We sell a benchtop fluorescence reader to clinics and need the single-use microfluidic cartridge that measures TSH, T3 and T4 from a drop of blood.
Each cartridge goes out with a loading tray and a transfer tube; staff are trained but busy.

1. 250,000 sets a year, each thrown away after one test. Cost matters greatly: this is a cheap consumable.
2. It accepts 35 to 50 µL of blood without spilling and shows the user when enough is in. The user measures, presses and closes nothing on the cartridge.
3. Inside, 30 µL of blood (±5%) is mixed with 45 to 55 µL of buffer, then washed with at least 70 µL.
4. Buffer, reagents and waste stay on board. The buffer must not dry out in storage at 15 to 40 °C.
5. The reader bay takes 74 × 40 × 15 mm (±0.3). A rail 1.8 mm square and 58 mm long runs along its lower left edge from the inner end. A spring ball of 2 mm radius stands in 0.6 mm on the right, 10 mm from that end and 2.5 mm above the floor. The cartridge must enter one way only.
6. The reader offers six switched air lines (0.5 bar at most) through a flat gasket on top, one Ø6 mm push rod from above (80 N, reaching 10 mm below the top face), one Ø2.5 mm pin from below (10 N) and a camera looking down. Their positions will follow your layout.
7. Liquid passages hold 0.5 bar.
8. Our laboratory supplies a dry reagent pellet, Ø3 × 1 mm, and gel sensors in three shapes, 0.9 mm across and 0.4 mm thick.
9. The tray takes at most 150 × 90 mm of bench, holds the cartridge level with under 2 mm of play, lets gloved fingers lift it by its sides, and has a place for the tube.
10. Squeezing the tube takes under 20 N.
11. The set weighs under 40 g.

---

**What the reader leaves me to do**

The reader has air, one rod, one pin and a camera, so the cartridge needs no drive of its own. It must meter blood, store and split buffer, and shut its own inlet, since the user closes nothing. Six air lines are just enough for one port each at the metering channel, mixer, diluent store, wash store, holding channel and waste.

The bay wants 15 mm of height, but the liquid needs only a few. A solid block would be 7.4 × 4 × 1.5 = 44 cm³, or about 45 g in plastic, which breaks the mass limit alone. So I put all liquid channels in a 2.2 mm plate on a 2.8 mm lid, and a hollow 9.8 mm housing with a 0.2 mm label makes up the height.

**Getting 30 µL out of a 35 µL drop**

Capillary force fills the metering channel, so it must pull harder than the inlet holds back. The inlet is Ø1.6 and holds at most 4 × 0.058 / 0.0016 = 145 Pa. A round chamber 1.1 mm deep for 30 µL would be Ø5.9; at a 30° contact angle it pulls only about 108 Pa, and blood would stay behind in the inlet. A channel 1.2 × 1.1 mm pulls 2 × 0.058 × (1/0.0012 + 1/0.0011) × cos 30° = 175 Pa. It wins. Its section is about 1.16 mm² after draft and rounding, and its 23.5 mm, with the round ends, hold about 28.3 µL.

The user should see no red before 28.5 µL are in, 95% of the dose. Behind the channel's end, a vent link of 0.5 × 0.4 mm and a Ø1 vent passage would take another 3.3 µL, so a check at that end would turn red at about 27. So the channel stops short of the Ø3.2 well in the housing, and a strip 1.1 × 0.3 mm runs on under it and adds 0.9. Its first red shows at about 28.6 µL, and it is full at 29.2. The link behind it is 0.3 × 0.2 mm and the vent passage Ø0.6; they hold only 1.2, which makes about 30.4 in all.

The funnel narrows from Ø5 through Ø3 to Ø1.6 and holds 47 µL by itself. I mould it in one piece with the plate. A funnel in the housing would put a seam, and its sealant, in the blood's way.

A 0.3 × 0.2 mm uncoated neck stops blood short of the mixer. A porous hydrophobic membrane under the metering port passes air and stops liquid.

**Shutting the inlet**

A cap on the funnel is the obvious choice, but the user would have to close it. It would also trap air: after a 35 µL dose about 43 µL of the funnel is empty. At a working pressure of 0.05 bar that air gives way by 43 × 0.05 / 1.05 = 2 µL, more than the 1.5 µL I am allowed. So I close the inlet at its foot. A silicone plug waits in the lid, and the pin lifts it 1 mm, past the 0.3 mm high mouth of the side channel. Only two short Ø1.8 lands are tight in the Ø1.6 bores. A plug tight along its whole length would rub everywhere, and the pin has only 10 N.

**One rod, two volumes of buffer**

Two blisters would meter diluent and wash neatly, but need two rods. With one, I use a single blister and let the channels split the buffer. A wide feed fills the diluent store first; feed and store hold about 48 µL. Then a 0.5 × 0.4 mm feed gives way, at 2 × 0.072 × (1/0.0005 + 1/0.0004) = 650 Pa at most, and the wash store takes the rest. The 0.3 × 0.2 mm neck towards the sensors' chamber can hold up to 1.2 kPa by the same sum, so it should stay shut.

The dome is Ø12.4 at its foot, Ø9.8 on top and 2.1 mm high: about 205 µL, filled with 170. The stores and feeds take about 210 µL, so even a full dome cannot flood them. Of the 170, 27 stay in the well under the foil and 48 are diluent, which leaves 95. I count on 80 for the wash.

Blister and foil both contain aluminium, because plastic alone lets water vapour through: the blister is a laminate of polyamide, soft aluminium foil and PE, and the foil is hard lidding with heat-seal lacquer. The 0.05 mm foil spans a Ø10 well with a moulded point 0.2 mm below it. I estimate that it bursts at 1.6 bar, which over the dome's 121 mm² is 19 N; crushing the dome adds to that, and I allow 45 N of the rod's 80.

The rod works through a PP plunger, held under a Ø7.4 opening in the deck. Its rim stays at least 1.5 mm below the label's face, out of a fingertip's way. A ring under the lid carries the push to the bay floor: 80 N on about 19 mm² is 4.2 MPa.

**Mixing, reading, waste**

The mixer holds 85 µL against 78 of blood and diluent, and four posts pen the pellet. The sensors lie in one layer in a chamber Ø5 × 0.5 mm. The passages at its ends are 0.2 mm high, so 0.4 mm sensors cannot leave. The camera looks down a well that is Ø8 at its foot, through clear COC, chosen for its low fluorescence.

The waste pocket holds about 400 µL. All the liquid is at most 170 + 50 = 220. Even if half the felt pad's 330 µL were fibre, there would be room.

**Joining without wetting glue**

Plate and lid are both COC and are laser-welded round every channel, which leaves the reagents cold. The joint between plate and housing stays dry, so foam tape will do. The skirt stands on the plate, and the feet of chimneys and plunger sleeve stop 0.7 mm above it, in 1 mm foam: 30% squeeze. Four stakes on the PS housing go through plate and lid and are hot-formed, so there are no screws. The diluent port would come down on the blister, so a 0.6 mm groove under the label leads it aside.

**How they are made**

At 250,000 a year, moulds pay for tray, housing, plate, lid and plunger. That asks for draft, even walls, and channels on one face of the plate. The plug is compression-moulded and slip-coated; the tube is blow-moulded. Label, tape and pad are die-cut, the foil is blanked, and the blister is blanked and cold-formed. Membranes are bought; pellet and sensors come from your laboratory.

**Tray and tube**

The PP tray is a 1 mm shell. Its seat is 40.8 mm wide at the floor, with an end stop behind and two low corner stops in front. R20 reliefs leave 12 mm of the cartridge's sides free for fingers. A trough 4 mm deep takes the tube.

The LDPE tube is Ø3.3 with a 0.25 mm wall. I estimate 14 N for a 2.2 mm squeeze, and 37 µL delivered after the folds have taken some set.

**Order of assembly**

Coat funnel and metering path. Fill the blister, seal it with its foil, and heat-seal both into the plate before any reagent is near. Turn the plate over, load sensors, pellet and pad, weld the lid, and push in the plug. Add membranes and tape. With the housing face down, drop in the plunger, press on the chip and form the stakes. The label comes last.

**Check against the brief**

1. Volume: suited to these processes. Cost: not costed; the price of moulds, pieces and assembly must be worked out before release.
2. Dose of 35 to 50 µL: met by volume, as funnel and metering path hold 47 + 30 = 77 µL, with nothing to press or close. Showing when enough is in: not shown. The fill check is full at about 29.2 µL and point 3 needs at least 28.5, but its first red, at 28.6, leaves little to spare: a channel 0.01 mm too shallow holds about 0.25 µL less. The check must move further along the path, by a margin worked out from the moulding tolerances, and then be tested. The tube's 37 µL is a thin margin, to be tested.
3. Blood: about 30 µL nominal; ±5% to be tested. Diluent 48 µL and wash about 80 µL: met by volume; the split relies on capillary stops, to be tested.
4. On board: met for buffer, reagents and waste. Surplus blood: not met, as up to about 19 µL stays in the open funnel above the plug, where it could infect anyone who touches or spills it. Before release the funnel needs a closure that works by itself and is tested to let air follow the blood down. The model doesn't have this closure yet. Drying out: to be tested.
5. Bay: 74 × 40 × 15 mm as drawn. The ±0.3 mm is still open: the stakes let the housing sit almost 0.2 mm off centre, so a jig must centre it, and the moulding tolerances have to be added up. The 2 × 2 × 60 mm groove clears the rail, the notch is 0.7 mm deep, and any other way round the rail blocks entry.
6. Reader: six lines, rod and pin suffice by layout. The rod ends 8.8 mm below the top face. Foil burst and plug force (estimated at 3 to 6 N) are to be tested.
7. 0.5 bar: the lid over the 12 mm wide pocket sees 0.05 × 12² / (2 × 0.8²) = 5.6 MPa, which COC, with a strength of some 60 MPa, bears. Welds and foam seals: to be tested.
8. Pellet and sensors: the pen is Ø3.3 × 1.2 mm for the Ø3 × 1 mm pellet, and the chamber 0.5 mm high for the 0.4 mm sensors: met.
9. Tray: 130.2 × 76.7 mm, with play of about 0.8 mm across and 1.4 mm along, a flat floor that keeps the cartridge level, 12 mm of its sides to grip and a trough for the tube: met.
10. Squeeze: estimated at 14 N, to be tested.
11. Mass: 34 g, of which the cartridge is 18.5: met.

The blister also worries me: the dome's profile is about a sixth longer than the flat sheet, a lot even for a soft laminate. It needs forming trials.

design.py (build123d, millimetres) builds the pieces and their assembly, and ends with product, the parts list, where each made piece names the folder of its shop programs. Its other words: bodies: what moves as one, the first standing still; joins: how the copies of a body hold; joints: a tree, each at 0 in the pose drawn; after: joints that move first; holds_by: the pair that keeps a setting, or hand, or load; loose: taken away before the rest moves; flexible: thin and springy; stops: copies that meet at the end of a range; order: each copy with the way it comes from, and how far; show: about six seconds of the product at work; set: formed after fitting; tube: a soft hose that may be pinched shut; prop: only held or worked on; bends: pressed aside as the other moves; limbs: a latch, tab or flap that bends as part of its piece; yearly: how many are made in a year; spec: the ratings, loads, sizes and flows of such a product; fills: oil, gas, sand, potting or vacuum in a vessel, not drawn; tolerances: datums, sizes and fits that matter, by piece.

FILE: design.py
"""Microfluidic thyroid immunoassay cartridge in its loading tray, with the transfer tube at the blood port."""
from math import atan2, cos, radians, sin, sqrt, tan

from build123d import *


# Cartridge: x and y from its middle
LENGTH, WIDTH, HEIGHT, CORNER, TOP_EDGE_R = 74, 40, 15, 5.5, 0.5
LABEL_T, LABEL_MARGIN = 0.2, 0.9
LID_H, PLATE_T = 2.8, 2.2  # the layers under the housing
HOUSING_H = HEIGHT - LID_H - PLATE_T - LABEL_T
WALL, INNER_WALL, DRAFT, ROOT_R = 1.3, 1.2, 0.5, 0.4

# Openings in the face
PORT, PORT_D, THROAT_D = (14.4, -31.2), 5, 3
FILL, FILL_D = (3.5, -12.9), 3.2
WINDOW, WINDOW_D = (-1.6, -21.6), 9.8
BUFFER, BUFFER_D, EYE_D = (0, 12.4), 7.4, 2
AIR_D, AIR_LEFT, AIR_RIGHT = 1.5, -12.5, 9.4
WASTE_AIR, DILUENT_AIR, MIXER_AIR = (AIR_RIGHT, 31), (AIR_RIGHT, BUFFER[1]), (AIR_RIGHT, 2.7)
WASH_AIR, READ_AIR, METER_AIR = (AIR_LEFT, BUFFER[1]), (AIR_LEFT, -16.5), (3.5, -5.8)
AIR_PORTS = [WASTE_AIR, MIXER_AIR, WASH_AIR, READ_AIR, METER_AIR, DILUENT_AIR]
LABEL_HOLES = [(PORT, PORT_D), (FILL, FILL_D), (WINDOW, WINDOW_D), (BUFFER, BUFFER_D)] + [(at, AIR_D) for at in AIR_PORTS]

# Inside the housing
DILUENT_VENT, GROOVE = (PORT[0], 17), 0.6  # a groove, narrow enough for the label to bridge, leads this port past the blister
VENTS = [*AIR_PORTS[:-1], DILUENT_VENT]
CHIMNEY_D, CHIMNEY_BORE, MEMBRANE_D, MEMBRANE_T = 4.8, 1.8, 3.5, 0.15
MEMBRANE_SEAT, SEAT_PLAY = 0.12, 0.3
WINDOW_FOOT_D, WINDOW_LEAN = 8, 5.5
STAKES = [(PORT[0], 24), (AIR_LEFT, 18.3), (11.3, -15.5), (-10, -32.7)]
STAKE_D, STAKE_HOLE_D, STAKE_HEAD_D, STAKE_HEAD_H = 2.4, 2.8, 4.4, 1

# Foam tape: the stakes hold the skirt on the plate, and the feet of chimneys and sleeve 30% deep in the foam
TAPE_T, FOOT_Z, TAPE_VENT_D, TAPE_HOLE_D, TAPE_DOME_D = 1, 0.7, 2, 3, 13.8
TAPE_X, TAPE_BACK, TAPE_FRONT, TAPE_TAB, TAPE_R = 18.2, 35, -10, (-8.5, -21), 4
TAPE_CORNERS = [(-TAPE_X, TAPE_TAB[1]), TAPE_TAB, (TAPE_TAB[0], TAPE_FRONT), (TAPE_X, TAPE_FRONT), (TAPE_X, TAPE_BACK), (-TAPE_X, TAPE_BACK)]
TAPE_HOLES = [(BUFFER, TAPE_DOME_D)] + [(at, TAPE_HOLE_D) for at in STAKES[:2]] + [(at, TAPE_VENT_D) for at in VENTS]

# Blood funnel: one piece with the plate, narrowing without a seam from the label to the inlet
FUNNEL_D, FUNNEL_PLAY, MOUTH_H, THROAT_H, STEM_D, INLET_D = 6, 0.4, 1.2, 4, 1.7, 1.6

# Inlet valve: a pin of the reader pushes the plug up into the inlet before any air is driven, and there it stays
PLUG_D, PLUG_NOSE, PLUG_HEAD_D, PLUG_HEAD_H, PLUG_LIFT, GUARD_D = 1.8, 0.25, 2.8, 0.5, 1, 3.2
NOSE_LAND, ROOT_LAND = 0.2, 0.5  # only these two lands are tight, so the soft plug slides and is not squashed
LEAD_IN, LEAD_IN_SLOPE = 0.3, tan(radians(30))  # under the lid's hole; the plug's nose and ramps have the same slope

# Lid under the channels, and what the reader holds
LID_T, RIB = 0.8, 0.6
PEGS, PEG_D, PEG_PLAY, PEG_SLOT, PEG_LEAD = [(17, -25), (16, 32)], 1.6, 0.1, 0.6, 0.3
KEY_W, KEY_L = 2, 60  # a groove from the back end, low in the left side: the reader's rail lets the cartridge in one way only
DETENT_Y, DETENT_R, DETENT_DEPTH = 27, 2, 0.7  # a notch in the right side for the reader's spring ball

# Buffer blister with 170 microlitres in a dome of 205, its plunger and piercer
BLISTER_D, BLISTER_T, BLISTER_PLAY = 19.4, 0.13, 0.2  # the flange leaves a seal 3 wide
FOIL_T = 0.05  # push-through lidding: 0.02 of it is aluminium, the rest lacquer
DOME_D, DOME_TOP_D, DOME_H, DOME_R = 12.4, 9.8, 2.1, 1
PLUNGER_D, FOOT_D, FIN_T, GATE_FLAT, PLUNGER_PLAY, END_PLAY = 9, 13.2, 0.8, 0.6, 0.3, 0.3
PLUNGER_H = HOUSING_H - WALL - END_PLAY - DOME_H
STROKE = DOME_H  # until the dome lies flat on its foil
BLISTER_SEAT = PLATE_T - BLISTER_T - FOIL_T
WELL_D, WELL_FLOOR_D, WELL_DEPTH = 10, 3.5, 0.7  # the foil spans the well, and bursts on the point at about 1.6 bar
PIERCER_D, PIERCER_H, POINT_D = 1, 0.5, 0.2
OUTLET = (BUFFER[0], BUFFER[1] - 0.65)  # it flutes the piercer's side, so the foil cannot seal on the point

# Channels in the plate's underside, each a (width, depth) and a route
VIA_D, METER_VIA_D, VIA_DRAFT = 1, 0.6, 3  # the metering vent is finer, so that little blood goes past the fill check
VIAS = [(OUTLET, BLISTER_SEAT - WELL_DEPTH + PIERCER_H)] + [(at, PLATE_T - MEMBRANE_SEAT) for at in VENTS]
CHANNEL_DRAFT, BEND_R, DEEP = 5, 0.5, 1.2
NECK, WEIR, LEAD, LINK, METER = (0.3, 0.2), (2, 0.2), (1.1, 0.3), (0.5, 0.4), (1.2, 1.1)
STORE, WASH_STORE, MIXER = (2, DEEP), (3.6, DEEP), (6, DEEP)
RIGHT_X, MAIN_X, STORE_X, DRAIN_X = PORT[0], 8.8, 6, -16.8
TEE_Y, METER_Y, BRANCH_Y, WASH_Y, MIXER_Y, MAIN_Y, FEED_Y, WASTE_Y = -29, -15.9, -12.5, -6, -3, -1.5, 7, 28
NECK_L, MIXER_L, WEIR_L = 3, 8, 7
TEE, FEED, METER_END = (RIGHT_X, TEE_Y), (OUTLET[0], FEED_Y), (FILL[0], METER_Y)
READ_IN, READ_OUT = ((WINDOW[0], WINDOW[1] + side * WEIR_L / 2) for side in (1, -1))
CHANNELS = [
    (LEAD, [PORT, TEE]),  # shallow, so that the plug passes its mouth
    (METER, [TEE, (FILL[0], TEE_Y), METER_END]),  # coated to wet, and finer than the inlet, which it draws empty
    (LEAD, [METER_END, FILL]),  # the strip that turns red in the fill check, shallow so that it holds little
    (NECK, [FILL, METER_AIR]),  # from the tee to this vent lie the 30 microlitres
    (NECK, [TEE, (RIGHT_X, TEE_Y + NECK_L)]),  # capillary stop for blood
    (LINK, [(RIGHT_X, TEE_Y + NECK_L), (RIGHT_X, MIXER_AIR[1]), MIXER_AIR]),  # blood line, and the mixer's air line
    (MIXER, [(RIGHT_X, MIXER_Y - MIXER_L / 2), (RIGHT_X, MIXER_Y + MIXER_L / 2)]),  # mixing chamber
    (LINK, [OUTLET, (OUTLET[0], MAIN_Y + NECK_L)]),  # buffer line
    (NECK, [(OUTLET[0], MAIN_Y + NECK_L), (OUTLET[0], MAIN_Y)]),  # capillary stop for buffer
    (METER, [FEED, (STORE_X, FEED_Y)]),  # wide feed: the diluent store fills first
    (STORE, [(STORE_X, FEED_Y), (RIGHT_X, FEED_Y), DILUENT_VENT]),  # diluent store
    (LINK, [FEED, (-STORE_X, FEED_Y)]),  # fine feed, which gives way before the stop does
    (WASH_STORE, [(-STORE_X, FEED_Y), (-STORE_X, WASH_Y), (AIR_LEFT, WASH_Y), WASH_AIR]),  # takes all the rest, with room to spare
    (LINK, [(RIGHT_X, BRANCH_Y), (MAIN_X, BRANCH_Y), (MAIN_X, MAIN_Y), (WINDOW[0], MAIN_Y), READ_IN]),  # main line
    (WEIR, [READ_IN, READ_OUT]),  # a weir at each end of the read chamber keeps the sensors in
    (LINK, [READ_OUT, (WINDOW[0], TEE_Y)]),
    (STORE, [(WINDOW[0], TEE_Y), (AIR_LEFT, TEE_Y), READ_AIR]),  # holding channel
    (LINK, [READ_AIR, (DRAIN_X, READ_AIR[1]), (DRAIN_X, WASTE_Y)]),  # drain
]

# Chambers and what lies in them
WASTE, WASTE_L, WASTE_W, WASTE_R = (-3, WASTE_Y), 29, 12, 2
PAD_L, PAD_W, PAD_T = WASTE_L - 0.4, WASTE_W - 0.4, 1
PELLET, PELLET_D, PELLET_T, PEN_POST_D = (RIGHT_X, MIXER_Y), 3, 1, 1
READ_D, READ_DEPTH = 5, 0.5  # the sensors lie loose in one layer, and the reader knows each by its shape
SENSOR_SIZE, SENSOR_NARROW, SENSOR_T, SENSOR_PITCH = 0.9, 0.6, 0.4, 1.3
SENSOR_ROWS = {"TSH sensor": SENSOR_PITCH, "T4 sensor": 0, "T3 sensor": -SENSOR_PITCH}

# Tray: x and y from the middle of its seat
TRAY_LEFT, TRAY_RIGHT, TRAY_W, TRAY_R = -63, 66.5, 76, 4.5
SEAT_W, SEAT_END, CARTRIDGE_Y = 41.4, 37.3, -1
RELIEF_R, RIDGE, RIM = 20, 3.2, 4
TROUGH_X, TROUGH_R, LIP_R = 53, 6.5, 4
EDGE_R, RIDGE_R, POCKET_R, NOSE_R = 1.5, 0.5, 0.8, 1.6
TRAY_H, RELIEF_Z, FLOOR_Z, TROUGH_DEPTH = 10, 5, 2, 4  # heights
TRAY_WALL, TRAY_DRAFT = 1, 2
STOP_L, STOP_H = 3.5, 1.5  # low stops in the seat's front corners hold the cartridge against the tube

# Transfer tube: along z from its tip
TUBE_L, TUBE_D, TAPER_L = 61, 3.3, 11
TIP_L, TIP_D, SHOULDER_L, SHOULDER_D = 9.5, 2, 1.5, 2.7
TUBE_T = 0.25  # in the barrel, which is squeezed flat; the narrower tip has the same plastic in a thicker wall
TUBE_HEADING, TUBE_RISE, TUBE_DIP = 50, 45, 0.8

ON_BASE = (Align.CENTER, Align.CENTER, Align.MIN)


def outline(inset=0):
    return RectangleRounded(WIDTH - 2 * inset, LENGTH - 2 * inset, CORNER - inset)


def prism(sketch, low, high, lean):
    """The sketch at height high, carried down to low; its sides lean out by that many degrees on the way."""
    with BuildPart() as part:
        extrude(Plane.XY.offset(high) * sketch, high - low, dir=(0, 0, -1))
        draft(part.faces().filter_by(Plane.XY, reverse=True), Plane.XY.offset(high), lean)
    return part.part


def post(at, d, low, high, lean=-DRAFT):
    """A round prism, d across at its top."""
    with BuildSketch() as circle, Locations(at):
        Circle(d / 2)
    return prism(circle.sketch, low, high, lean)


def track(route, width):
    """A strip with round ends and bends along a route."""
    with BuildSketch() as strip:
        with BuildLine():
            if len(route) > 2:
                FilletPolyline(route, radius=width / 2 + BEND_R)
            else:
                Line(route)
            offset(amount=width / 2)
        make_face()
    return strip.sketch


def disc(d, thickness):
    with BuildPart() as part:
        Cylinder(d / 2, thickness, align=ON_BASE)
    return part.part


def die_cut(blank, thickness, holes):
    with BuildPart() as part:
        with BuildSketch():
            add(blank)
            for at, d in holes:
                with Locations(at):
                    Circle(d / 2, mode=Mode.SUBTRACT)
        extrude(amount=thickness)
    return part.part


def make_label():
    return die_cut(outline(LABEL_MARGIN), LABEL_T, LABEL_HOLES)


def make_bonding_tape():
    with BuildSketch() as blank:
        Polygon(*TAPE_CORNERS, align=None)
        fillet(blank.vertices(), TAPE_R)
    return die_cut(blank.sketch, TAPE_T, TAPE_HOLES)


def make_housing(staked=True):
    """A deck with a skirt; wells, chimneys, sleeve and stakes hang from it."""
    deck = HOUSING_H - WALL
    with BuildPart() as housing:
        with BuildSketch():
            outline()
        extrude(amount=HOUSING_H, taper=DRAFT)
        fillet(housing.edges().group_by(Axis.Z)[-1], TOP_EDGE_R)
        with BuildSketch():
            outline(WALL)
        extrude(amount=deck, taper=DRAFT, mode=Mode.SUBTRACT)
        # Fill-check well and air chimneys
        for at, d, bore in [(FILL, FILL_D + 2 * INNER_WALL, FILL_D)] + [(at, CHIMNEY_D, CHIMNEY_BORE) for at in VENTS]:
            add(post(at, d, FOOT_Z, deck))
            add(post(at, bore, FOOT_Z, HOUSING_H), mode=Mode.SUBTRACT)
        add(post(DILUENT_AIR, CHIMNEY_BORE, HOUSING_H - GROOVE, HOUSING_H, -CHANNEL_DRAFT), mode=Mode.SUBTRACT)
        add(prism(track([DILUENT_AIR, DILUENT_VENT], GROOVE), HOUSING_H - GROOVE, HOUSING_H, -CHANNEL_DRAFT), mode=Mode.SUBTRACT)
        # Optical well
        add(post(WINDOW, WINDOW_D + 2 * INNER_WALL, FOOT_Z, deck, -WINDOW_LEAN))
        with Locations((*WINDOW, FOOT_Z)):
            Cone(WINDOW_FOOT_D / 2, WINDOW_D / 2, HOUSING_H - FOOT_Z, align=ON_BASE, mode=Mode.SUBTRACT)
        # Plunger sleeve, under a lip that keeps the plunger in; its foot presses on the blister's seal
        add(post(BUFFER, FOOT_D + PLUNGER_PLAY + 2 * WALL, FOOT_Z, deck))
        add(post(BUFFER, FOOT_D + PLUNGER_PLAY, FOOT_Z, deck, DRAFT), mode=Mode.SUBTRACT)
        add(post(BUFFER, BUFFER_D, deck, HOUSING_H), mode=Mode.SUBTRACT)
        # Stakes through plate and lid, cored at the root; as moulded, each ends in a stud of its head's volume
        under = -PLATE_T - LID_T
        end_d, end_h = (STAKE_HEAD_D, STAKE_HEAD_H) if staked else (STAKE_D, STAKE_HEAD_H * (STAKE_HEAD_D / STAKE_D) ** 2)
        for at in STAKES:
            add(post(at, STAKE_D + 2 * (deck - under) * tan(radians(DRAFT)), under, deck))
            add(post(at, end_d, under - end_h, under))
            add(post(at, STAKE_D / 2, deck - WALL, HOUSING_H), mode=Mode.SUBTRACT)
        ceiling = housing.faces().filter_by_position(Axis.Z, deck - ROOT_R, deck + ROOT_R).sort_by(SortBy.AREA)[-1]
        fillet(ceiling.edges(), ROOT_R)
        # Opening for the funnel
        add(post(PORT, FUNNEL_D + FUNNEL_PLAY, deck, HOUSING_H, DRAFT), mode=Mode.SUBTRACT)
    return housing.part


def sensor_places(name):
    return [(WINDOW[0] + k * SENSOR_PITCH, WINDOW[1] + SENSOR_ROWS[name]) for k in (-1, 0, 1)]


def make_sensor(name):
    with BuildPart() as sensor:
        with BuildSketch():
            if name == "TSH sensor":
                RegularPolygon(SENSOR_SIZE / 2, 6, major_radius=False, rotation=30)
            elif name == "T4 sensor":
                Rectangle(SENSOR_NARROW, SENSOR_SIZE)
            else:
                Circle(SENSOR_SIZE / 2)
        extrude(amount=SENSOR_T)
    return sensor.part


def notched_outline(inset=0, keyed=False):
    """The outline of plate and lid, with the detent's notch and, at the lid's rim, the key's groove."""
    with BuildSketch() as plan:
        outline(inset)
        with Locations((WIDTH / 2 + DETENT_R - DETENT_DEPTH, DETENT_Y)):
            Circle(DETENT_R + inset, mode=Mode.SUBTRACT)
        if keyed:
            with Locations((-WIDTH / 2, LENGTH / 2)):
                RectangleRounded(2 * (KEY_W + inset), 2 * (KEY_L + inset), KEY_W / 2 + inset, mode=Mode.SUBTRACT)
    return plan.sketch


def hollow(sketch, depth):
    """The room of a channel or chamber, drafted, and rounded at its ceiling."""
    with BuildPart() as room:
        extrude(sketch, depth, taper=CHANNEL_DRAFT)
        fillet(room.edges().group_by(Axis.Z)[-1], depth / 3)
    return room.part


def make_channel_plate():
    """Channels and chambers open downward, to be closed by the lid; the funnel and the vias lead up to the ports."""
    top = PLATE_T + HOUSING_H
    throat, stem = top - MOUTH_H, top - MOUTH_H - THROAT_H
    with BuildPart() as plate:
        extrude(notched_outline(), PLATE_T, taper=DRAFT)
        for (width, depth), route in CHANNELS:
            add(hollow(track(route, width), depth), mode=Mode.SUBTRACT)
        # Waste pocket, read chamber, and four posts that pen the pellet
        with BuildSketch(mode=Mode.PRIVATE) as waste, Locations(WASTE):
            RectangleRounded(WASTE_L, WASTE_W, WASTE_R)
        add(hollow(waste.sketch, DEEP), mode=Mode.SUBTRACT)
        with BuildSketch(mode=Mode.PRIVATE) as chamber, Locations(WINDOW):
            Circle(READ_D / 2)
        add(hollow(chamber.sketch, READ_DEPTH), mode=Mode.SUBTRACT)
        pen_post = post((0, 0), PEN_POST_D, 0, DEEP, -CHANNEL_DRAFT)
        with Locations(PELLET), PolarLocations((PELLET_D + SEAT_PLAY + PEN_POST_D) / 2, 4, 45):
            add(pen_post)
        # Pegs for the lid, and holes for the stakes
        for at in PEGS:
            add(post(at, PEG_D, -LID_T, 0))
        chamfer(plate.edges().group_by(Axis.Z)[0], PEG_LEAD)
        for at in STAKES:
            add(post(at, STAKE_HOLE_D, 0, PLATE_T, DRAFT), mode=Mode.SUBTRACT)
        # Funnel, down to the plug's seat
        add(post(PORT, FUNNEL_D, PLATE_T, top, DRAFT))
        fillet(plate.edges(Select.LAST).filter_by(GeomType.CIRCLE).sort_by(Axis.Z)[0], ROOT_R)
        with BuildSketch(Plane(PORT, x_dir=(1, 0, 0), z_dir=(0, -1, 0))):
            Polygon((0, 0), (INLET_D / 2, 0), (INLET_D / 2, PLATE_T), (STEM_D / 2, stem), (THROAT_D / 2, throat), (PORT_D / 2, top), (0, top), align=None)
        revolve(axis=Axis(PORT, (0, 0, 1)), mode=Mode.SUBTRACT)
        # Seats for membranes and blister, the piercer in its well, and the vias
        with Locations([(*at, PLATE_T - MEMBRANE_SEAT) for at in VENTS]):
            Cylinder((MEMBRANE_D + SEAT_PLAY) / 2, MEMBRANE_SEAT, align=ON_BASE, mode=Mode.SUBTRACT)
        add(post(BUFFER, BLISTER_D + BLISTER_PLAY, BLISTER_SEAT, PLATE_T), mode=Mode.SUBTRACT)
        with Locations((*BUFFER, BLISTER_SEAT - WELL_DEPTH)):
            Cone(WELL_FLOOR_D / 2, WELL_D / 2, WELL_DEPTH, align=ON_BASE, mode=Mode.SUBTRACT)
            Cone(PIERCER_D / 2, POINT_D / 2, PIERCER_H, align=ON_BASE)
        for at, height in VIAS:
            add(post(at, METER_VIA_D if at == METER_AIR else VIA_D, 0, height, VIA_DRAFT), mode=Mode.SUBTRACT)
    return plate.part


def make_channel_lid():
    """A flat floor for the channels at z = 0, standing on a rim."""
    with BuildPart() as lid:
        add(prism(notched_outline(), -LID_T, 0, -DRAFT))
        add(prism(notched_outline(LID_T * tan(radians(DRAFT)), keyed=True), -LID_H, -LID_T, -DRAFT))
        add(prism(notched_outline(LID_T, keyed=True), -LID_H, -LID_T, DRAFT), mode=Mode.SUBTRACT)
        # One ring bears the push on the blister, and one keeps fingers off the plug
        for at, d in (BUFFER, WELL_D), (PORT, GUARD_D):
            add(post(at, d + 2 * RIB, -LID_H, -LID_T))
            add(post(at, d, -LID_H, -LID_T, DRAFT), mode=Mode.SUBTRACT)
        floor = lid.faces().filter_by_position(Axis.Z, -LID_T - ROOT_R, -LID_T).sort_by(SortBy.AREA)[-1]
        fillet(floor.edges(), RIB / 3)
        # Holes for plug and stakes, and a round and an oblong one for the plate's pegs
        with BuildSketch():
            with Locations(PORT):
                Circle(INLET_D / 2)
            with Locations(STAKES):
                Circle(STAKE_HOLE_D / 2)
            with Locations(PEGS[0]):
                Circle((PEG_D + PEG_PLAY) / 2)
            with Locations(PEGS[1]):
                SlotCenterToCenter(PEG_SLOT, PEG_D + PEG_PLAY, rotation=90)
        extrude(amount=-LID_T, mode=Mode.SUBTRACT)
        with Locations((*PORT, -LID_T)):
            Cone(INLET_D / 2 + LEAD_IN * LEAD_IN_SLOPE, INLET_D / 2, LEAD_IN, align=ON_BASE, mode=Mode.SUBTRACT)
    return lid.part


def make_inlet_plug():
    """Its nose land seals in the lid; lifted, it seals in the inlet and the root land in the lid. Its head ends the lift."""
    land, waist, top = PLUG_D / 2, INLET_D / 2, PLUG_HEAD_H + PLUG_LIFT + LID_T
    root, nose, ramp = PLUG_HEAD_H + ROOT_LAND, top - PLUG_NOSE - NOSE_LAND, (land - waist) / LEAD_IN_SLOPE
    with BuildPart() as plug:
        Cylinder(PLUG_HEAD_D / 2, PLUG_HEAD_H, align=ON_BASE)
        with BuildSketch(Plane.XZ):
            Polygon((0, 0), (land, 0), (land, root), (waist, root + ramp), (waist, nose - ramp), (land, nose), (land, nose + NOSE_LAND),
                    (land - PLUG_NOSE * LEAD_IN_SLOPE, top), (0, top), align=None)
        revolve(axis=Axis.Z)
    return plug.part


def make_waste_pad():
    with BuildPart() as pad:
        with BuildSketch():
            RectangleRounded(PAD_L, PAD_W, WASTE_R)
        extrude(amount=PAD_T)
    return pad.part


def dome(skin, flange_d=BLISTER_D):
    """The blister's room on a base under its flange, grown by skin."""
    grow = skin * tan(atan2(DOME_H, (DOME_D - DOME_TOP_D) / 2) / 2)
    rim, foot, crown, middle = (flange_d / 2, skin), (DOME_D / 2 + grow, skin), (DOME_TOP_D / 2 + grow, DOME_H + skin), (0, DOME_H + skin)
    with BuildPart() as form:
        with BuildSketch(Plane.XZ):
            with BuildLine():
                FilletPolyline(rim, foot, crown, middle, radius=[DOME_R - skin, DOME_R + skin])
                Polyline(middle, (0, -DOME_H), (flange_d / 2, -DOME_H), rim)
            make_face()
        revolve(axis=Axis.Z)
    return form.part


def make_buffer_blister():
    with BuildPart() as blister:
        add(dome(BLISTER_T))
        add(dome(0), mode=Mode.SUBTRACT)
    return blister.part


def make_blister_foil():
    return disc(BLISTER_D, FOIL_T)


def make_buffer_plunger():
    """A cup for the reader's push rod, on a foot that covers the dome; six fins guide it, and its eye clears the piercer."""
    with BuildSketch() as fin:
        SlotOverall(FOOT_D - FIN_T / 4, FIN_T)
    guide = prism(fin.sketch, INNER_WALL, PLUNGER_H, DRAFT)
    with BuildPart() as plunger:
        Cylinder(FOOT_D / 2, INNER_WALL, align=ON_BASE)
        add(post((0, 0), PLUNGER_D, INNER_WALL, PLUNGER_H, DRAFT))
        fillet(plunger.edges().filter_by(GeomType.CIRCLE).group_by(Axis.Z)[1].sort_by(SortBy.RADIUS)[0], ROOT_R)
        with PolarLocations(0, 3, 30):
            add(guide)
        add(post((0, 0), PLUNGER_D - 2 * INNER_WALL, INNER_WALL, PLUNGER_H), mode=Mode.SUBTRACT)
        fillet(plunger.edges().filter_by(GeomType.CIRCLE).group_by(Axis.Z)[1].filter_by(lambda e: e.is_closed).sort_by(SortBy.RADIUS)[0], ROOT_R)
        Cylinder(EYE_D / 2, INNER_WALL, align=ON_BASE, mode=Mode.SUBTRACT)
        split(bisect_by=Plane.YZ.offset(GATE_FLAT - FOOT_D / 2))  # a flat keeps the gate's scar off the sleeve
    return plunger.part


def tray_form(inset):
    """The tray as a solid block, with every face but its base moved in by inset."""
    with BuildSketch() as plan, Locations(((TRAY_LEFT + TRAY_RIGHT) / 2, 0)):
        RectangleRounded(TRAY_RIGHT - TRAY_LEFT - 2 * inset, TRAY_W - 2 * inset, TRAY_R - inset)
    with BuildSketch() as reliefs:  # room for finger and thumb beside the cartridge
        SlotCenterToCenter(SEAT_W, 2 * (RELIEF_R + inset))
        Rectangle(SEAT_W + 2 * inset, 2 * TRAY_W)
        fillet(reliefs.vertices().filter_by_position(Axis.Y, -TRAY_W / 2, TRAY_W / 2), NOSE_R - inset)
    with BuildSketch() as seat, Locations((0, TRAY_W if inset else SEAT_END)):  # open at the front; the end stop is one solid wall
        Rectangle(SEAT_W + 2 * inset, 2 * TRAY_W, align=(Align.CENTER, Align.MAX))
    with BuildSketch() as pocket:
        with Locations((TRAY_LEFT + RIM - inset, 0)):
            Rectangle(-TRAY_LEFT - RIM - SEAT_W / 2 - RIDGE + 2 * inset, TRAY_W - 2 * (RIM - inset), align=(Align.MIN, Align.CENTER))
        SlotCenterToCenter(SEAT_W, 2 * (RELIEF_R + RIDGE - inset), mode=Mode.SUBTRACT)
        fillet(pocket.vertices(), POCKET_R + inset)
    with BuildPart() as form:
        add(prism(plan.sketch, 0, TRAY_H - inset, TRAY_DRAFT))
        with Locations((TROUGH_X, 0, TRAY_H - TROUGH_DEPTH + TROUGH_R)):
            Cylinder(TROUGH_R + inset, 2 * TRAY_W, rotation=(90, 0, 0), mode=Mode.SUBTRACT)
        fillet(form.edges().filter_by(Axis.Y).sort_by(lambda e: abs(e.center().X - TROUGH_X))[:2], LIP_R - inset)
        fillet(form.faces().sort_by(Axis.Y)[0].edges().group_by(Axis.Z)[-1], EDGE_R - inset)
        for sketch, floor in (reliefs, RELIEF_Z), (seat, FLOOR_Z), (pocket, FLOOR_Z):
            with BuildPart(mode=Mode.SUBTRACT) as recess:
                add(prism(sketch.sketch, floor - inset, TRAY_H, -TRAY_DRAFT))
                fillet(recess.edges().group_by(Axis.Z)[0], ROOT_R + inset)
        crests = form.faces().group_by(Axis.Z)[-1].edges().filter_by_position(Axis.X, TRAY_LEFT + RIM / 2, TROUGH_X - 2 * TROUGH_R)
        fillet(crests.filter_by_position(Axis.Y, (RIM - TRAY_W) / 2, (TRAY_W - RIM) / 2), RIDGE_R)
    return form.part


def make_tray():
    x, y = SEAT_W / 2, -TRAY_W / 2
    with BuildSketch() as stop:
        Polygon((x - STOP_L, y), (x, y), (x, y + STOP_L), align=None)
        fillet(stop.vertices().sort_by(Axis.X)[0], ROOT_R)
    with BuildPart() as tray:
        add(tray_form(0))
        add(tray_form(TRAY_WALL), mode=Mode.SUBTRACT)
        for corner in stop.sketch, stop.sketch.mirror(Plane.YZ):
            add(prism(corner, FLOOR_Z, FLOOR_Z + STOP_H, TRAY_DRAFT))
    return tray.part


def tube_bore(d):
    """The bore where the tube is d across: every section holds the same plastic."""
    return sqrt(d**2 - 4 * TUBE_T * (TUBE_D - TUBE_T))


def tube_form(inside=False):
    tip, shoulder, barrel = ((tube_bore(d) if inside else d) / 2 for d in (TIP_D, SHOULDER_D, TUBE_D))
    neck, end = (barrel, TUBE_L - TUBE_D / 2), (0, TUBE_L - TUBE_D / 2 + barrel)
    with BuildPart() as form:
        with BuildSketch(Plane.XZ):
            with BuildLine():
                Polyline(end, (0, 0), (tip, 0), (tip, TIP_L), (shoulder, TIP_L + SHOULDER_L), (barrel, TIP_L + SHOULDER_L + TAPER_L), neck)
                RadiusArc(neck, end, -barrel)
            make_face()
        revolve(axis=Axis.Z)
    return form.part


def make_transfer_tube():
    with BuildPart() as tube:
        add(tube_form())
        add(tube_form(inside=True), mode=Mode.SUBTRACT)
    return tube.part


def make_blood_sample():
    """The sample's leading end, which fills the tube's tip."""
    return disc(tube_bore(TIP_D), TIP_L)


# Levels of the stack above the bench
PLATE_Z = FLOOR_Z + LID_H
PLUG_Z = PLATE_Z - LID_T - PLUG_LIFT - PLUG_HEAD_H
FOIL_Z = PLATE_Z + BLISTER_SEAT
HOUSING_Z = PLATE_Z + PLATE_T
PLUNGER_Z = HOUSING_Z + DOME_H
LABEL_Z = HOUSING_Z + HOUSING_H


def spot(z, at=(0, 0)):
    """A point of the cartridge, as it lies in the tray."""
    return (at[0], at[1] + CARTRIDGE_Y, z)


TIP = spot(LABEL_Z - TUBE_DIP, PORT)
TUBE_WAY = (cos(radians(TUBE_RISE)) * cos(radians(TUBE_HEADING)), cos(radians(TUBE_RISE)) * sin(radians(TUBE_HEADING)), sin(radians(TUBE_RISE)))
TUBE_PLACE = Plane(TIP, x_dir=Vector(TUBE_WAY).cross(Axis.Z.direction), z_dir=TUBE_WAY)  # its x points to the thumb

if __name__ == "__main__":
    membrane = disc(MEMBRANE_D, MEMBRANE_T)
    tsh, t4, t3 = (make_sensor(name) for name in SENSOR_ROWS)
    assembly = Compound(children=[
        Location() * make_tray(),  # Tray-1
        Pos(spot(PLATE_Z)) * make_channel_lid(),  # Channel lid-1
        Pos(spot(PLUG_Z, PORT)) * make_inlet_plug(),  # Inlet plug-1
        Pos(spot(PLATE_Z)) * make_channel_plate(),  # Channel plate-1
        *[Pos(spot(PLATE_Z, at)) * tsh for at in sensor_places("TSH sensor")],  # TSH sensor
        *[Pos(spot(PLATE_Z, at)) * t4 for at in sensor_places("T4 sensor")],  # T4 sensor
        *[Pos(spot(PLATE_Z, at)) * t3 for at in sensor_places("T3 sensor")],  # T3 sensor
        Pos(spot(PLATE_Z, PELLET)) * disc(PELLET_D, PELLET_T),  # Reagent pellet-1
        Pos(spot(PLATE_Z, WASTE)) * make_waste_pad(),  # Waste pad-1
        *[Pos(spot(HOUSING_Z - MEMBRANE_SEAT, at)) * membrane for at in VENTS],  # Vent membrane
        Pos(spot(HOUSING_Z)) * make_bonding_tape(),  # Bonding tape-1
        Pos(spot(FOIL_Z, BUFFER)) * make_blister_foil(),  # Blister foil-1
        Pos(spot(FOIL_Z + FOIL_T, BUFFER)) * make_buffer_blister(),  # Buffer blister-1
        Pos(spot(PLUNGER_Z, BUFFER)) * make_buffer_plunger(),  # Buffer plunger-1
        Pos(spot(HOUSING_Z)) * make_housing(),  # Housing-1
        Pos(spot(LABEL_Z)) * make_label(),  # Label-1
        TUBE_PLACE.location * make_transfer_tube(),  # Transfer tube-1
        TUBE_PLACE.location * make_blood_sample(),  # Blood sample-1
    ])

UP, DOWN, OUT_OF_TIP = (0, 0, 1), (0, 0, -1), tuple(-Vector(TUBE_WAY))
LIFT, REACH, PINCH, THUMB_W = 20, 30, 48, 16
SQUEEZE, FULL_SQUEEZE, BLOOD_RUN = 2.2, 2.6, 1.5
CROWN, FOLD = (TUBE_D - TUBE_T) / 2 * cos(radians(45)), 25
VIA_Z, DRIVE_BAR, BURST_N, PLUG_N, THUMB_N = PLATE_Z + PLATE_T / 2, 0.5, 45, 6, 50  # the liquids run at a tenth of this pressure
sensors = [f"{name}-{k}" for name in SENSOR_ROWS for k in (1, 2, 3)]
membranes = [f"Vent membrane-{k + 1}" for k in range(len(VENTS))]
by_sides = {"grip": "Housing-1", "at": spot(TRAY_H + 1, (WIDTH / 2, 0)), "by": [], "source": "worked"}
by_barrel = {"grip": "Transfer tube-1", "at": tuple(Vector(TIP) + Vector(TUBE_WAY) * PINCH), "hold": "Tray-1", "by": [], "source": "worked"}

product = {
    "name": "Microfluidic thyroid immunoassay cartridge with loading tray and transfer tube",
    "yearly": 250000,
    "pieces": {
        # Tray and housing are translucent
        "Tray": {"folder": "tray", "material": "PP medical", "finish": "#f1f1ec plastic"},
        "Housing": {"folder": "housing", "material": "PS medical", "finish": "#d9d9cf plastic", "set": True},
        "Channel plate": {"folder": "channel_plate", "material": "COC", "finish": "clear"},
        "Channel lid": {"folder": "channel_lid", "material": "COC", "finish": "clear"},
        "Inlet plug": {"folder": "inlet_plug", "material": "silicone", "finish": "white rubber"},  # 50 Shore A, slip-coated
        # Tape and label carry adhesive within their thickness; the tape is closed-cell polyethylene
        "Bonding tape": {"folder": "bonding_tape", "material": "foam", "finish": "white foam"},
        "Label": {"folder": "label", "material": "PET", "finish": "#2b3743 plastic"},
        "Buffer plunger": {"folder": "buffer_plunger", "material": "PP medical", "finish": "black plastic"},
        "Buffer blister": {"folder": "buffer_blister", "material": "aluminium 1050-H14", "finish": "aluminium", "flexible": True},
        "Blister foil": {"folder": "blister_foil", "material": "aluminium 1050-H14", "finish": "aluminium", "flexible": True},
        "Waste pad": {"folder": "waste_pad", "material": "felt", "finish": "white felt"},  # absorbent cellulose
        "Transfer tube": {"folder": "transfer_tube", "material": "LDPE", "finish": "clear"},
        "Blood sample": {"bought": "whole blood sample", "prop": True, "material": "water", "finish": "#8c1c1c plastic", "grams": 0.007},
        "Vent membrane": {"bought": "hydrophobic acrylic copolymer vent membrane disc, 0.2 um pores", "material": "acrylic", "finish": "white plastic", "grams": 0.003},
        "Reagent pellet": {"bought": "freeze-dried fluorescent conjugate pellet", "finish": "white plastic", "grams": 0.002},
        **{name: {"bought": f"hydrogel {name} particle", "finish": "clear", "grams": 0.001} for name in SENSOR_ROWS},
    },
    "bodies": {
        "tray": ["Tray-1"],
        "cartridge": ["Channel plate-1", "Channel lid-1", "Bonding tape-1", "Housing-1", "Label-1", "Buffer blister-1", "Blister foil-1",
                      "Waste pad-1", "Reagent pellet-1", *sensors, *membranes],
        "plug": ["Inlet plug-1"],
        "plunger": ["Buffer plunger-1"],
        "tube": ["Transfer tube-1"],
        "blood": ["Blood sample-1"],
    },
    "joins": [
        ["Channel lid-1", "Channel plate-1", "weld"],  # a fine seam round every channel, by 2 um laser, which leaves the reagents cold
        ["Buffer blister-1", "Blister foil-1", "glue"],  # a heat seal of the two linings, made after filling
        ["Blister foil-1", "Channel plate-1", "glue"],  # a heat seal under the flange, made before the reagents go in
        *[[copy, "Bonding tape-1", "glue"] for copy in ["Channel plate-1", "Housing-1", "Buffer blister-1", *membranes]],  # all on the dry side
        ["Housing-1", "Channel lid-1", "stake"],
        ["Label-1", "Housing-1", "glue"],
        ["Label-1", "Channel plate-1", "glue"],  # on the funnel's rim, so that no spill gets into the housing
    ],
    "joints": [
        {"name": "dose", "type": "slide", "on": "tray", "moves": "tube", "at": TIP, "axis": TUBE_WAY, "range": [0, REACH], "loose": True, "holds_by": "hand"},
        {"name": "sample", "type": "slide", "on": "tube", "moves": "blood", "at": TIP, "axis": OUT_OF_TIP, "range": [0, BLOOD_RUN], "loose": True},
        {"name": "lift", "type": "slide", "on": "tray", "moves": "cartridge", "at": spot(FLOOR_Z), "axis": UP, "range": [0, LIFT], "loose": True, "after": {"dose": REACH}},
        {"name": "valve", "type": "slide", "on": "cartridge", "moves": "plug", "at": spot(PLUG_Z, PORT), "axis": UP, "range": [0, PLUG_LIFT],
         "holds_by": ["Inlet plug-1", "Channel lid-1"]},
        {"name": "buffer", "type": "slide", "on": "cartridge", "moves": "plunger", "at": spot(PLUNGER_Z, BUFFER), "axis": DOWN, "range": [-END_PLAY, STROKE]},
    ],
    "stops": [{"joint": "valve", "at": PLUG_LIFT, "between": ["Inlet plug-1", "Channel lid-1"]},
              {"joint": "buffer", "at": -END_PLAY, "between": ["Buffer plunger-1", "Housing-1"]}],  # the flattened dome ends the other way
    "limbs": [{"name": "squeeze", "of": "Transfer tube-1", "box": [(CROWN, -TUBE_D, PINCH - THUMB_W / 2), (TUBE_D, TUBE_D, PINCH + THUMB_W / 2)],
               "at": tuple(TUBE_PLACE.from_local_coords((CROWN, CROWN, PINCH))), "axis": OUT_OF_TIP, "range": [0, FOLD * FULL_SQUEEZE]}],
    "bends": [["Buffer blister-1", "Buffer plunger-1"]],  # the dome is crushed once and stays flat, and the foil bursts
    "tolerances": {"Inlet plug": {"features": [{"at": (PLUG_D / 2, 0, PLUG_HEAD_H + ROOT_LAND / 2), "size": [-0.05, 0.05]}]},  # both lands
                   **{piece: {"features": [{"at": (*PORT, z), "d": INLET_D, "size": [0, 0.07]}]} for piece, z in [("Channel lid", -LEAD_IN), ("Channel plate", PLUG_LIFT)]}},
    "fills": [{"in": "Buffer blister-1", "of": "water", "litres": 0.00017},  # assay buffer
              {"in": "Transfer tube-1", "of": "water", "litres": 0.00003}],  # the rest of the blood, behind the tip
    "order": [
        {"put": ["Tray-1"]},
        {"group": "cartridge", "steps": [
            # The housing lies face down until it is staked, so the plunger stays in its sleeve
            {"put": ["Housing-1"]},
            {"put": ["Buffer plunger-1"], "from": DOWN, "travel": 15},
            {"group": "chip", "steps": [
                {"put": ["Channel plate-1"]},
                {"group": "blister", "steps": [{"put": ["Buffer blister-1"]}, {"put": ["Blister foil-1"], "from": DOWN, "travel": 5}]},
                {"put": ["@blister"], "from": UP, "travel": 15},
                # Channel side up until the lid is welded
                {"put": [*sensors, "Reagent pellet-1", "Waste pad-1"], "from": DOWN, "travel": 5},
                {"put": ["Channel lid-1"], "from": DOWN, "travel": 5},
                {"put": ["Inlet plug-1"], "from": DOWN, "travel": 5},
                {"put": membranes, "from": UP, "travel": 15},
                {"put": ["Bonding tape-1"], "from": UP, "travel": 15},
            ]},
            {"put": ["@chip"], "from": DOWN, "travel": 25},
            {"put": ["Label-1"], "from": UP, "travel": 5},
        ]},
        {"put": ["@cartridge"], "from": UP, "travel": LIFT},
        {"group": "filled tube", "steps": [{"put": ["Transfer tube-1"]}, {"put": ["Blood sample-1"], "from": OUT_OF_TIP, "travel": 15}]},
        {"put": ["@filled tube"], "from": TUBE_WAY, "travel": REACH},
    ],
    "show": [
        {"move": {"dose": REACH / 2}, "seconds": 0.6},
        {"move": {"dose": 0}, "seconds": 0.8},
        {"move": {"squeeze": FOLD * SQUEEZE, "sample": BLOOD_RUN}, "seconds": 0.8},
        {"move": {"dose": REACH}, "seconds": 1},
        {"move": {"squeeze": 0, "sample": 0}, "seconds": 0.3},  # let go clear of the port, so that the dose is not sucked back
        {"move": {"lift": LIFT}, "seconds": 1},
        {"move": {"valve": PLUG_LIFT}, "seconds": 0.5},
        {"move": {"buffer": STROKE}, "seconds": 1.3},
    ],
    "spec": {
        "size": [130, 76.5, None],
        "grams": 34,  # 18.5 of them are the cartridge
        "mates": [],
        "wetted": ["Transfer tube-1", "Channel plate-1", "Channel lid-1", "Inlet plug-1", "Buffer blister-1", "Blister foil-1",
                   "Waste pad-1", "Reagent pellet-1", *sensors, *membranes],
        "meets": ["water"],  # blood and buffer
        "range_c": [15, 40],
        "bar": DRIVE_BAR,
        "work": [{"drive": "buffer", "by": "motor", "out": "buffer", "travel": STROKE, "newtons": BURST_N, "rated": 80},  # the reader's push rod, estimated
                 {"drive": "valve", "by": "motor", "out": "valve", "travel": PLUG_LIFT, "newtons": PLUG_N, "rated": 10}],  # its valve pin, estimated
        "loads": [{"joint": "buffer", "newtons": BURST_N}, {"in": "Channel plate-1", "bar": DRIVE_BAR},
                  {"on": "Housing-1", "newtons": THUMB_N, "way": DOWN, "at": spot(LABEL_Z, WASTE)},
                  {"on": "Tray-1", "newtons": THUMB_N, "way": DOWN, "at": (TROUGH_X - RELIEF_R, 2 * RIM - TRAY_W / 2, TRAY_H)}],
        "flows": [{"of": "water", "bar": DRIVE_BAR, "in": spot(LABEL_Z - MOUTH_H, PORT), "out": spot(VIA_Z, METER_AIR), "bore": NECK[1],
                   "open": {"valve": 0}, "shut": {"valve": PLUG_LIFT}},
                  *[{"of": "water", "bar": DRIVE_BAR, "in": spot(VIA_Z, start), "out": spot(VIA_Z, end), "bore": NECK[1], "open": {"valve": PLUG_LIFT}}
                    for start, end in [(OUTLET, DILUENT_VENT), (OUTLET, WASH_AIR), (METER_AIR, MIXER_AIR), (DILUENT_VENT, MIXER_AIR),
                                       (MIXER_AIR, READ_AIR), (WASH_AIR, WASTE_AIR)]]],
        "acts": [
            {"act": "set cartridge in tray", "joint": "lift", "from": LIFT, "to": 0, **by_sides, "hold": "Tray-1", "curve": [[LIFT, -0.18], [0, -0.18]]},
            {"act": "bring tube to port", "joint": "dose", "from": REACH, "to": 0, **by_barrel, "curve": [[REACH, -0.001], [0, -0.001]]},
            {"act": "squeeze tube", "joint": "squeeze", "from": 0, "to": FOLD * SQUEEZE, **by_barrel, "by": ["Transfer tube-1"],
             "at": tuple(TUBE_PLACE.from_local_coords((TUBE_D / 2, 0, PINCH))),
             "curve": [[FOLD * mm, newtons] for mm, newtons in [(0, 0), (0.6, 5.4), (1.8, 11), (SQUEEZE, 14.2)]]},
            {"act": "take tube away", "joint": "dose", "from": 0, "to": REACH, **by_barrel, "curve": [[0, 0.001], [REACH, 0.001]]},
            {"act": "lift", "joint": "lift", "from": 0, "to": LIFT, **by_sides, "hold": "Tray-1", "curve": [[0, 0.18], [LIFT, 0.18]]},
            {"act": "load into reader", "mate": "reader bay", "from": 0, "to": LENGTH, **by_sides, "by": ["the reader's rail in the key groove", "its spring ball, which drops into the notch"],
             "curve": [[0, 0.2], [LENGTH - 10, 0.5], [LENGTH - 4, 5], [LENGTH - 1, 2], [LENGTH, 8]], "source": "estimated; the reader is not drawn"},
        ],
    },
}
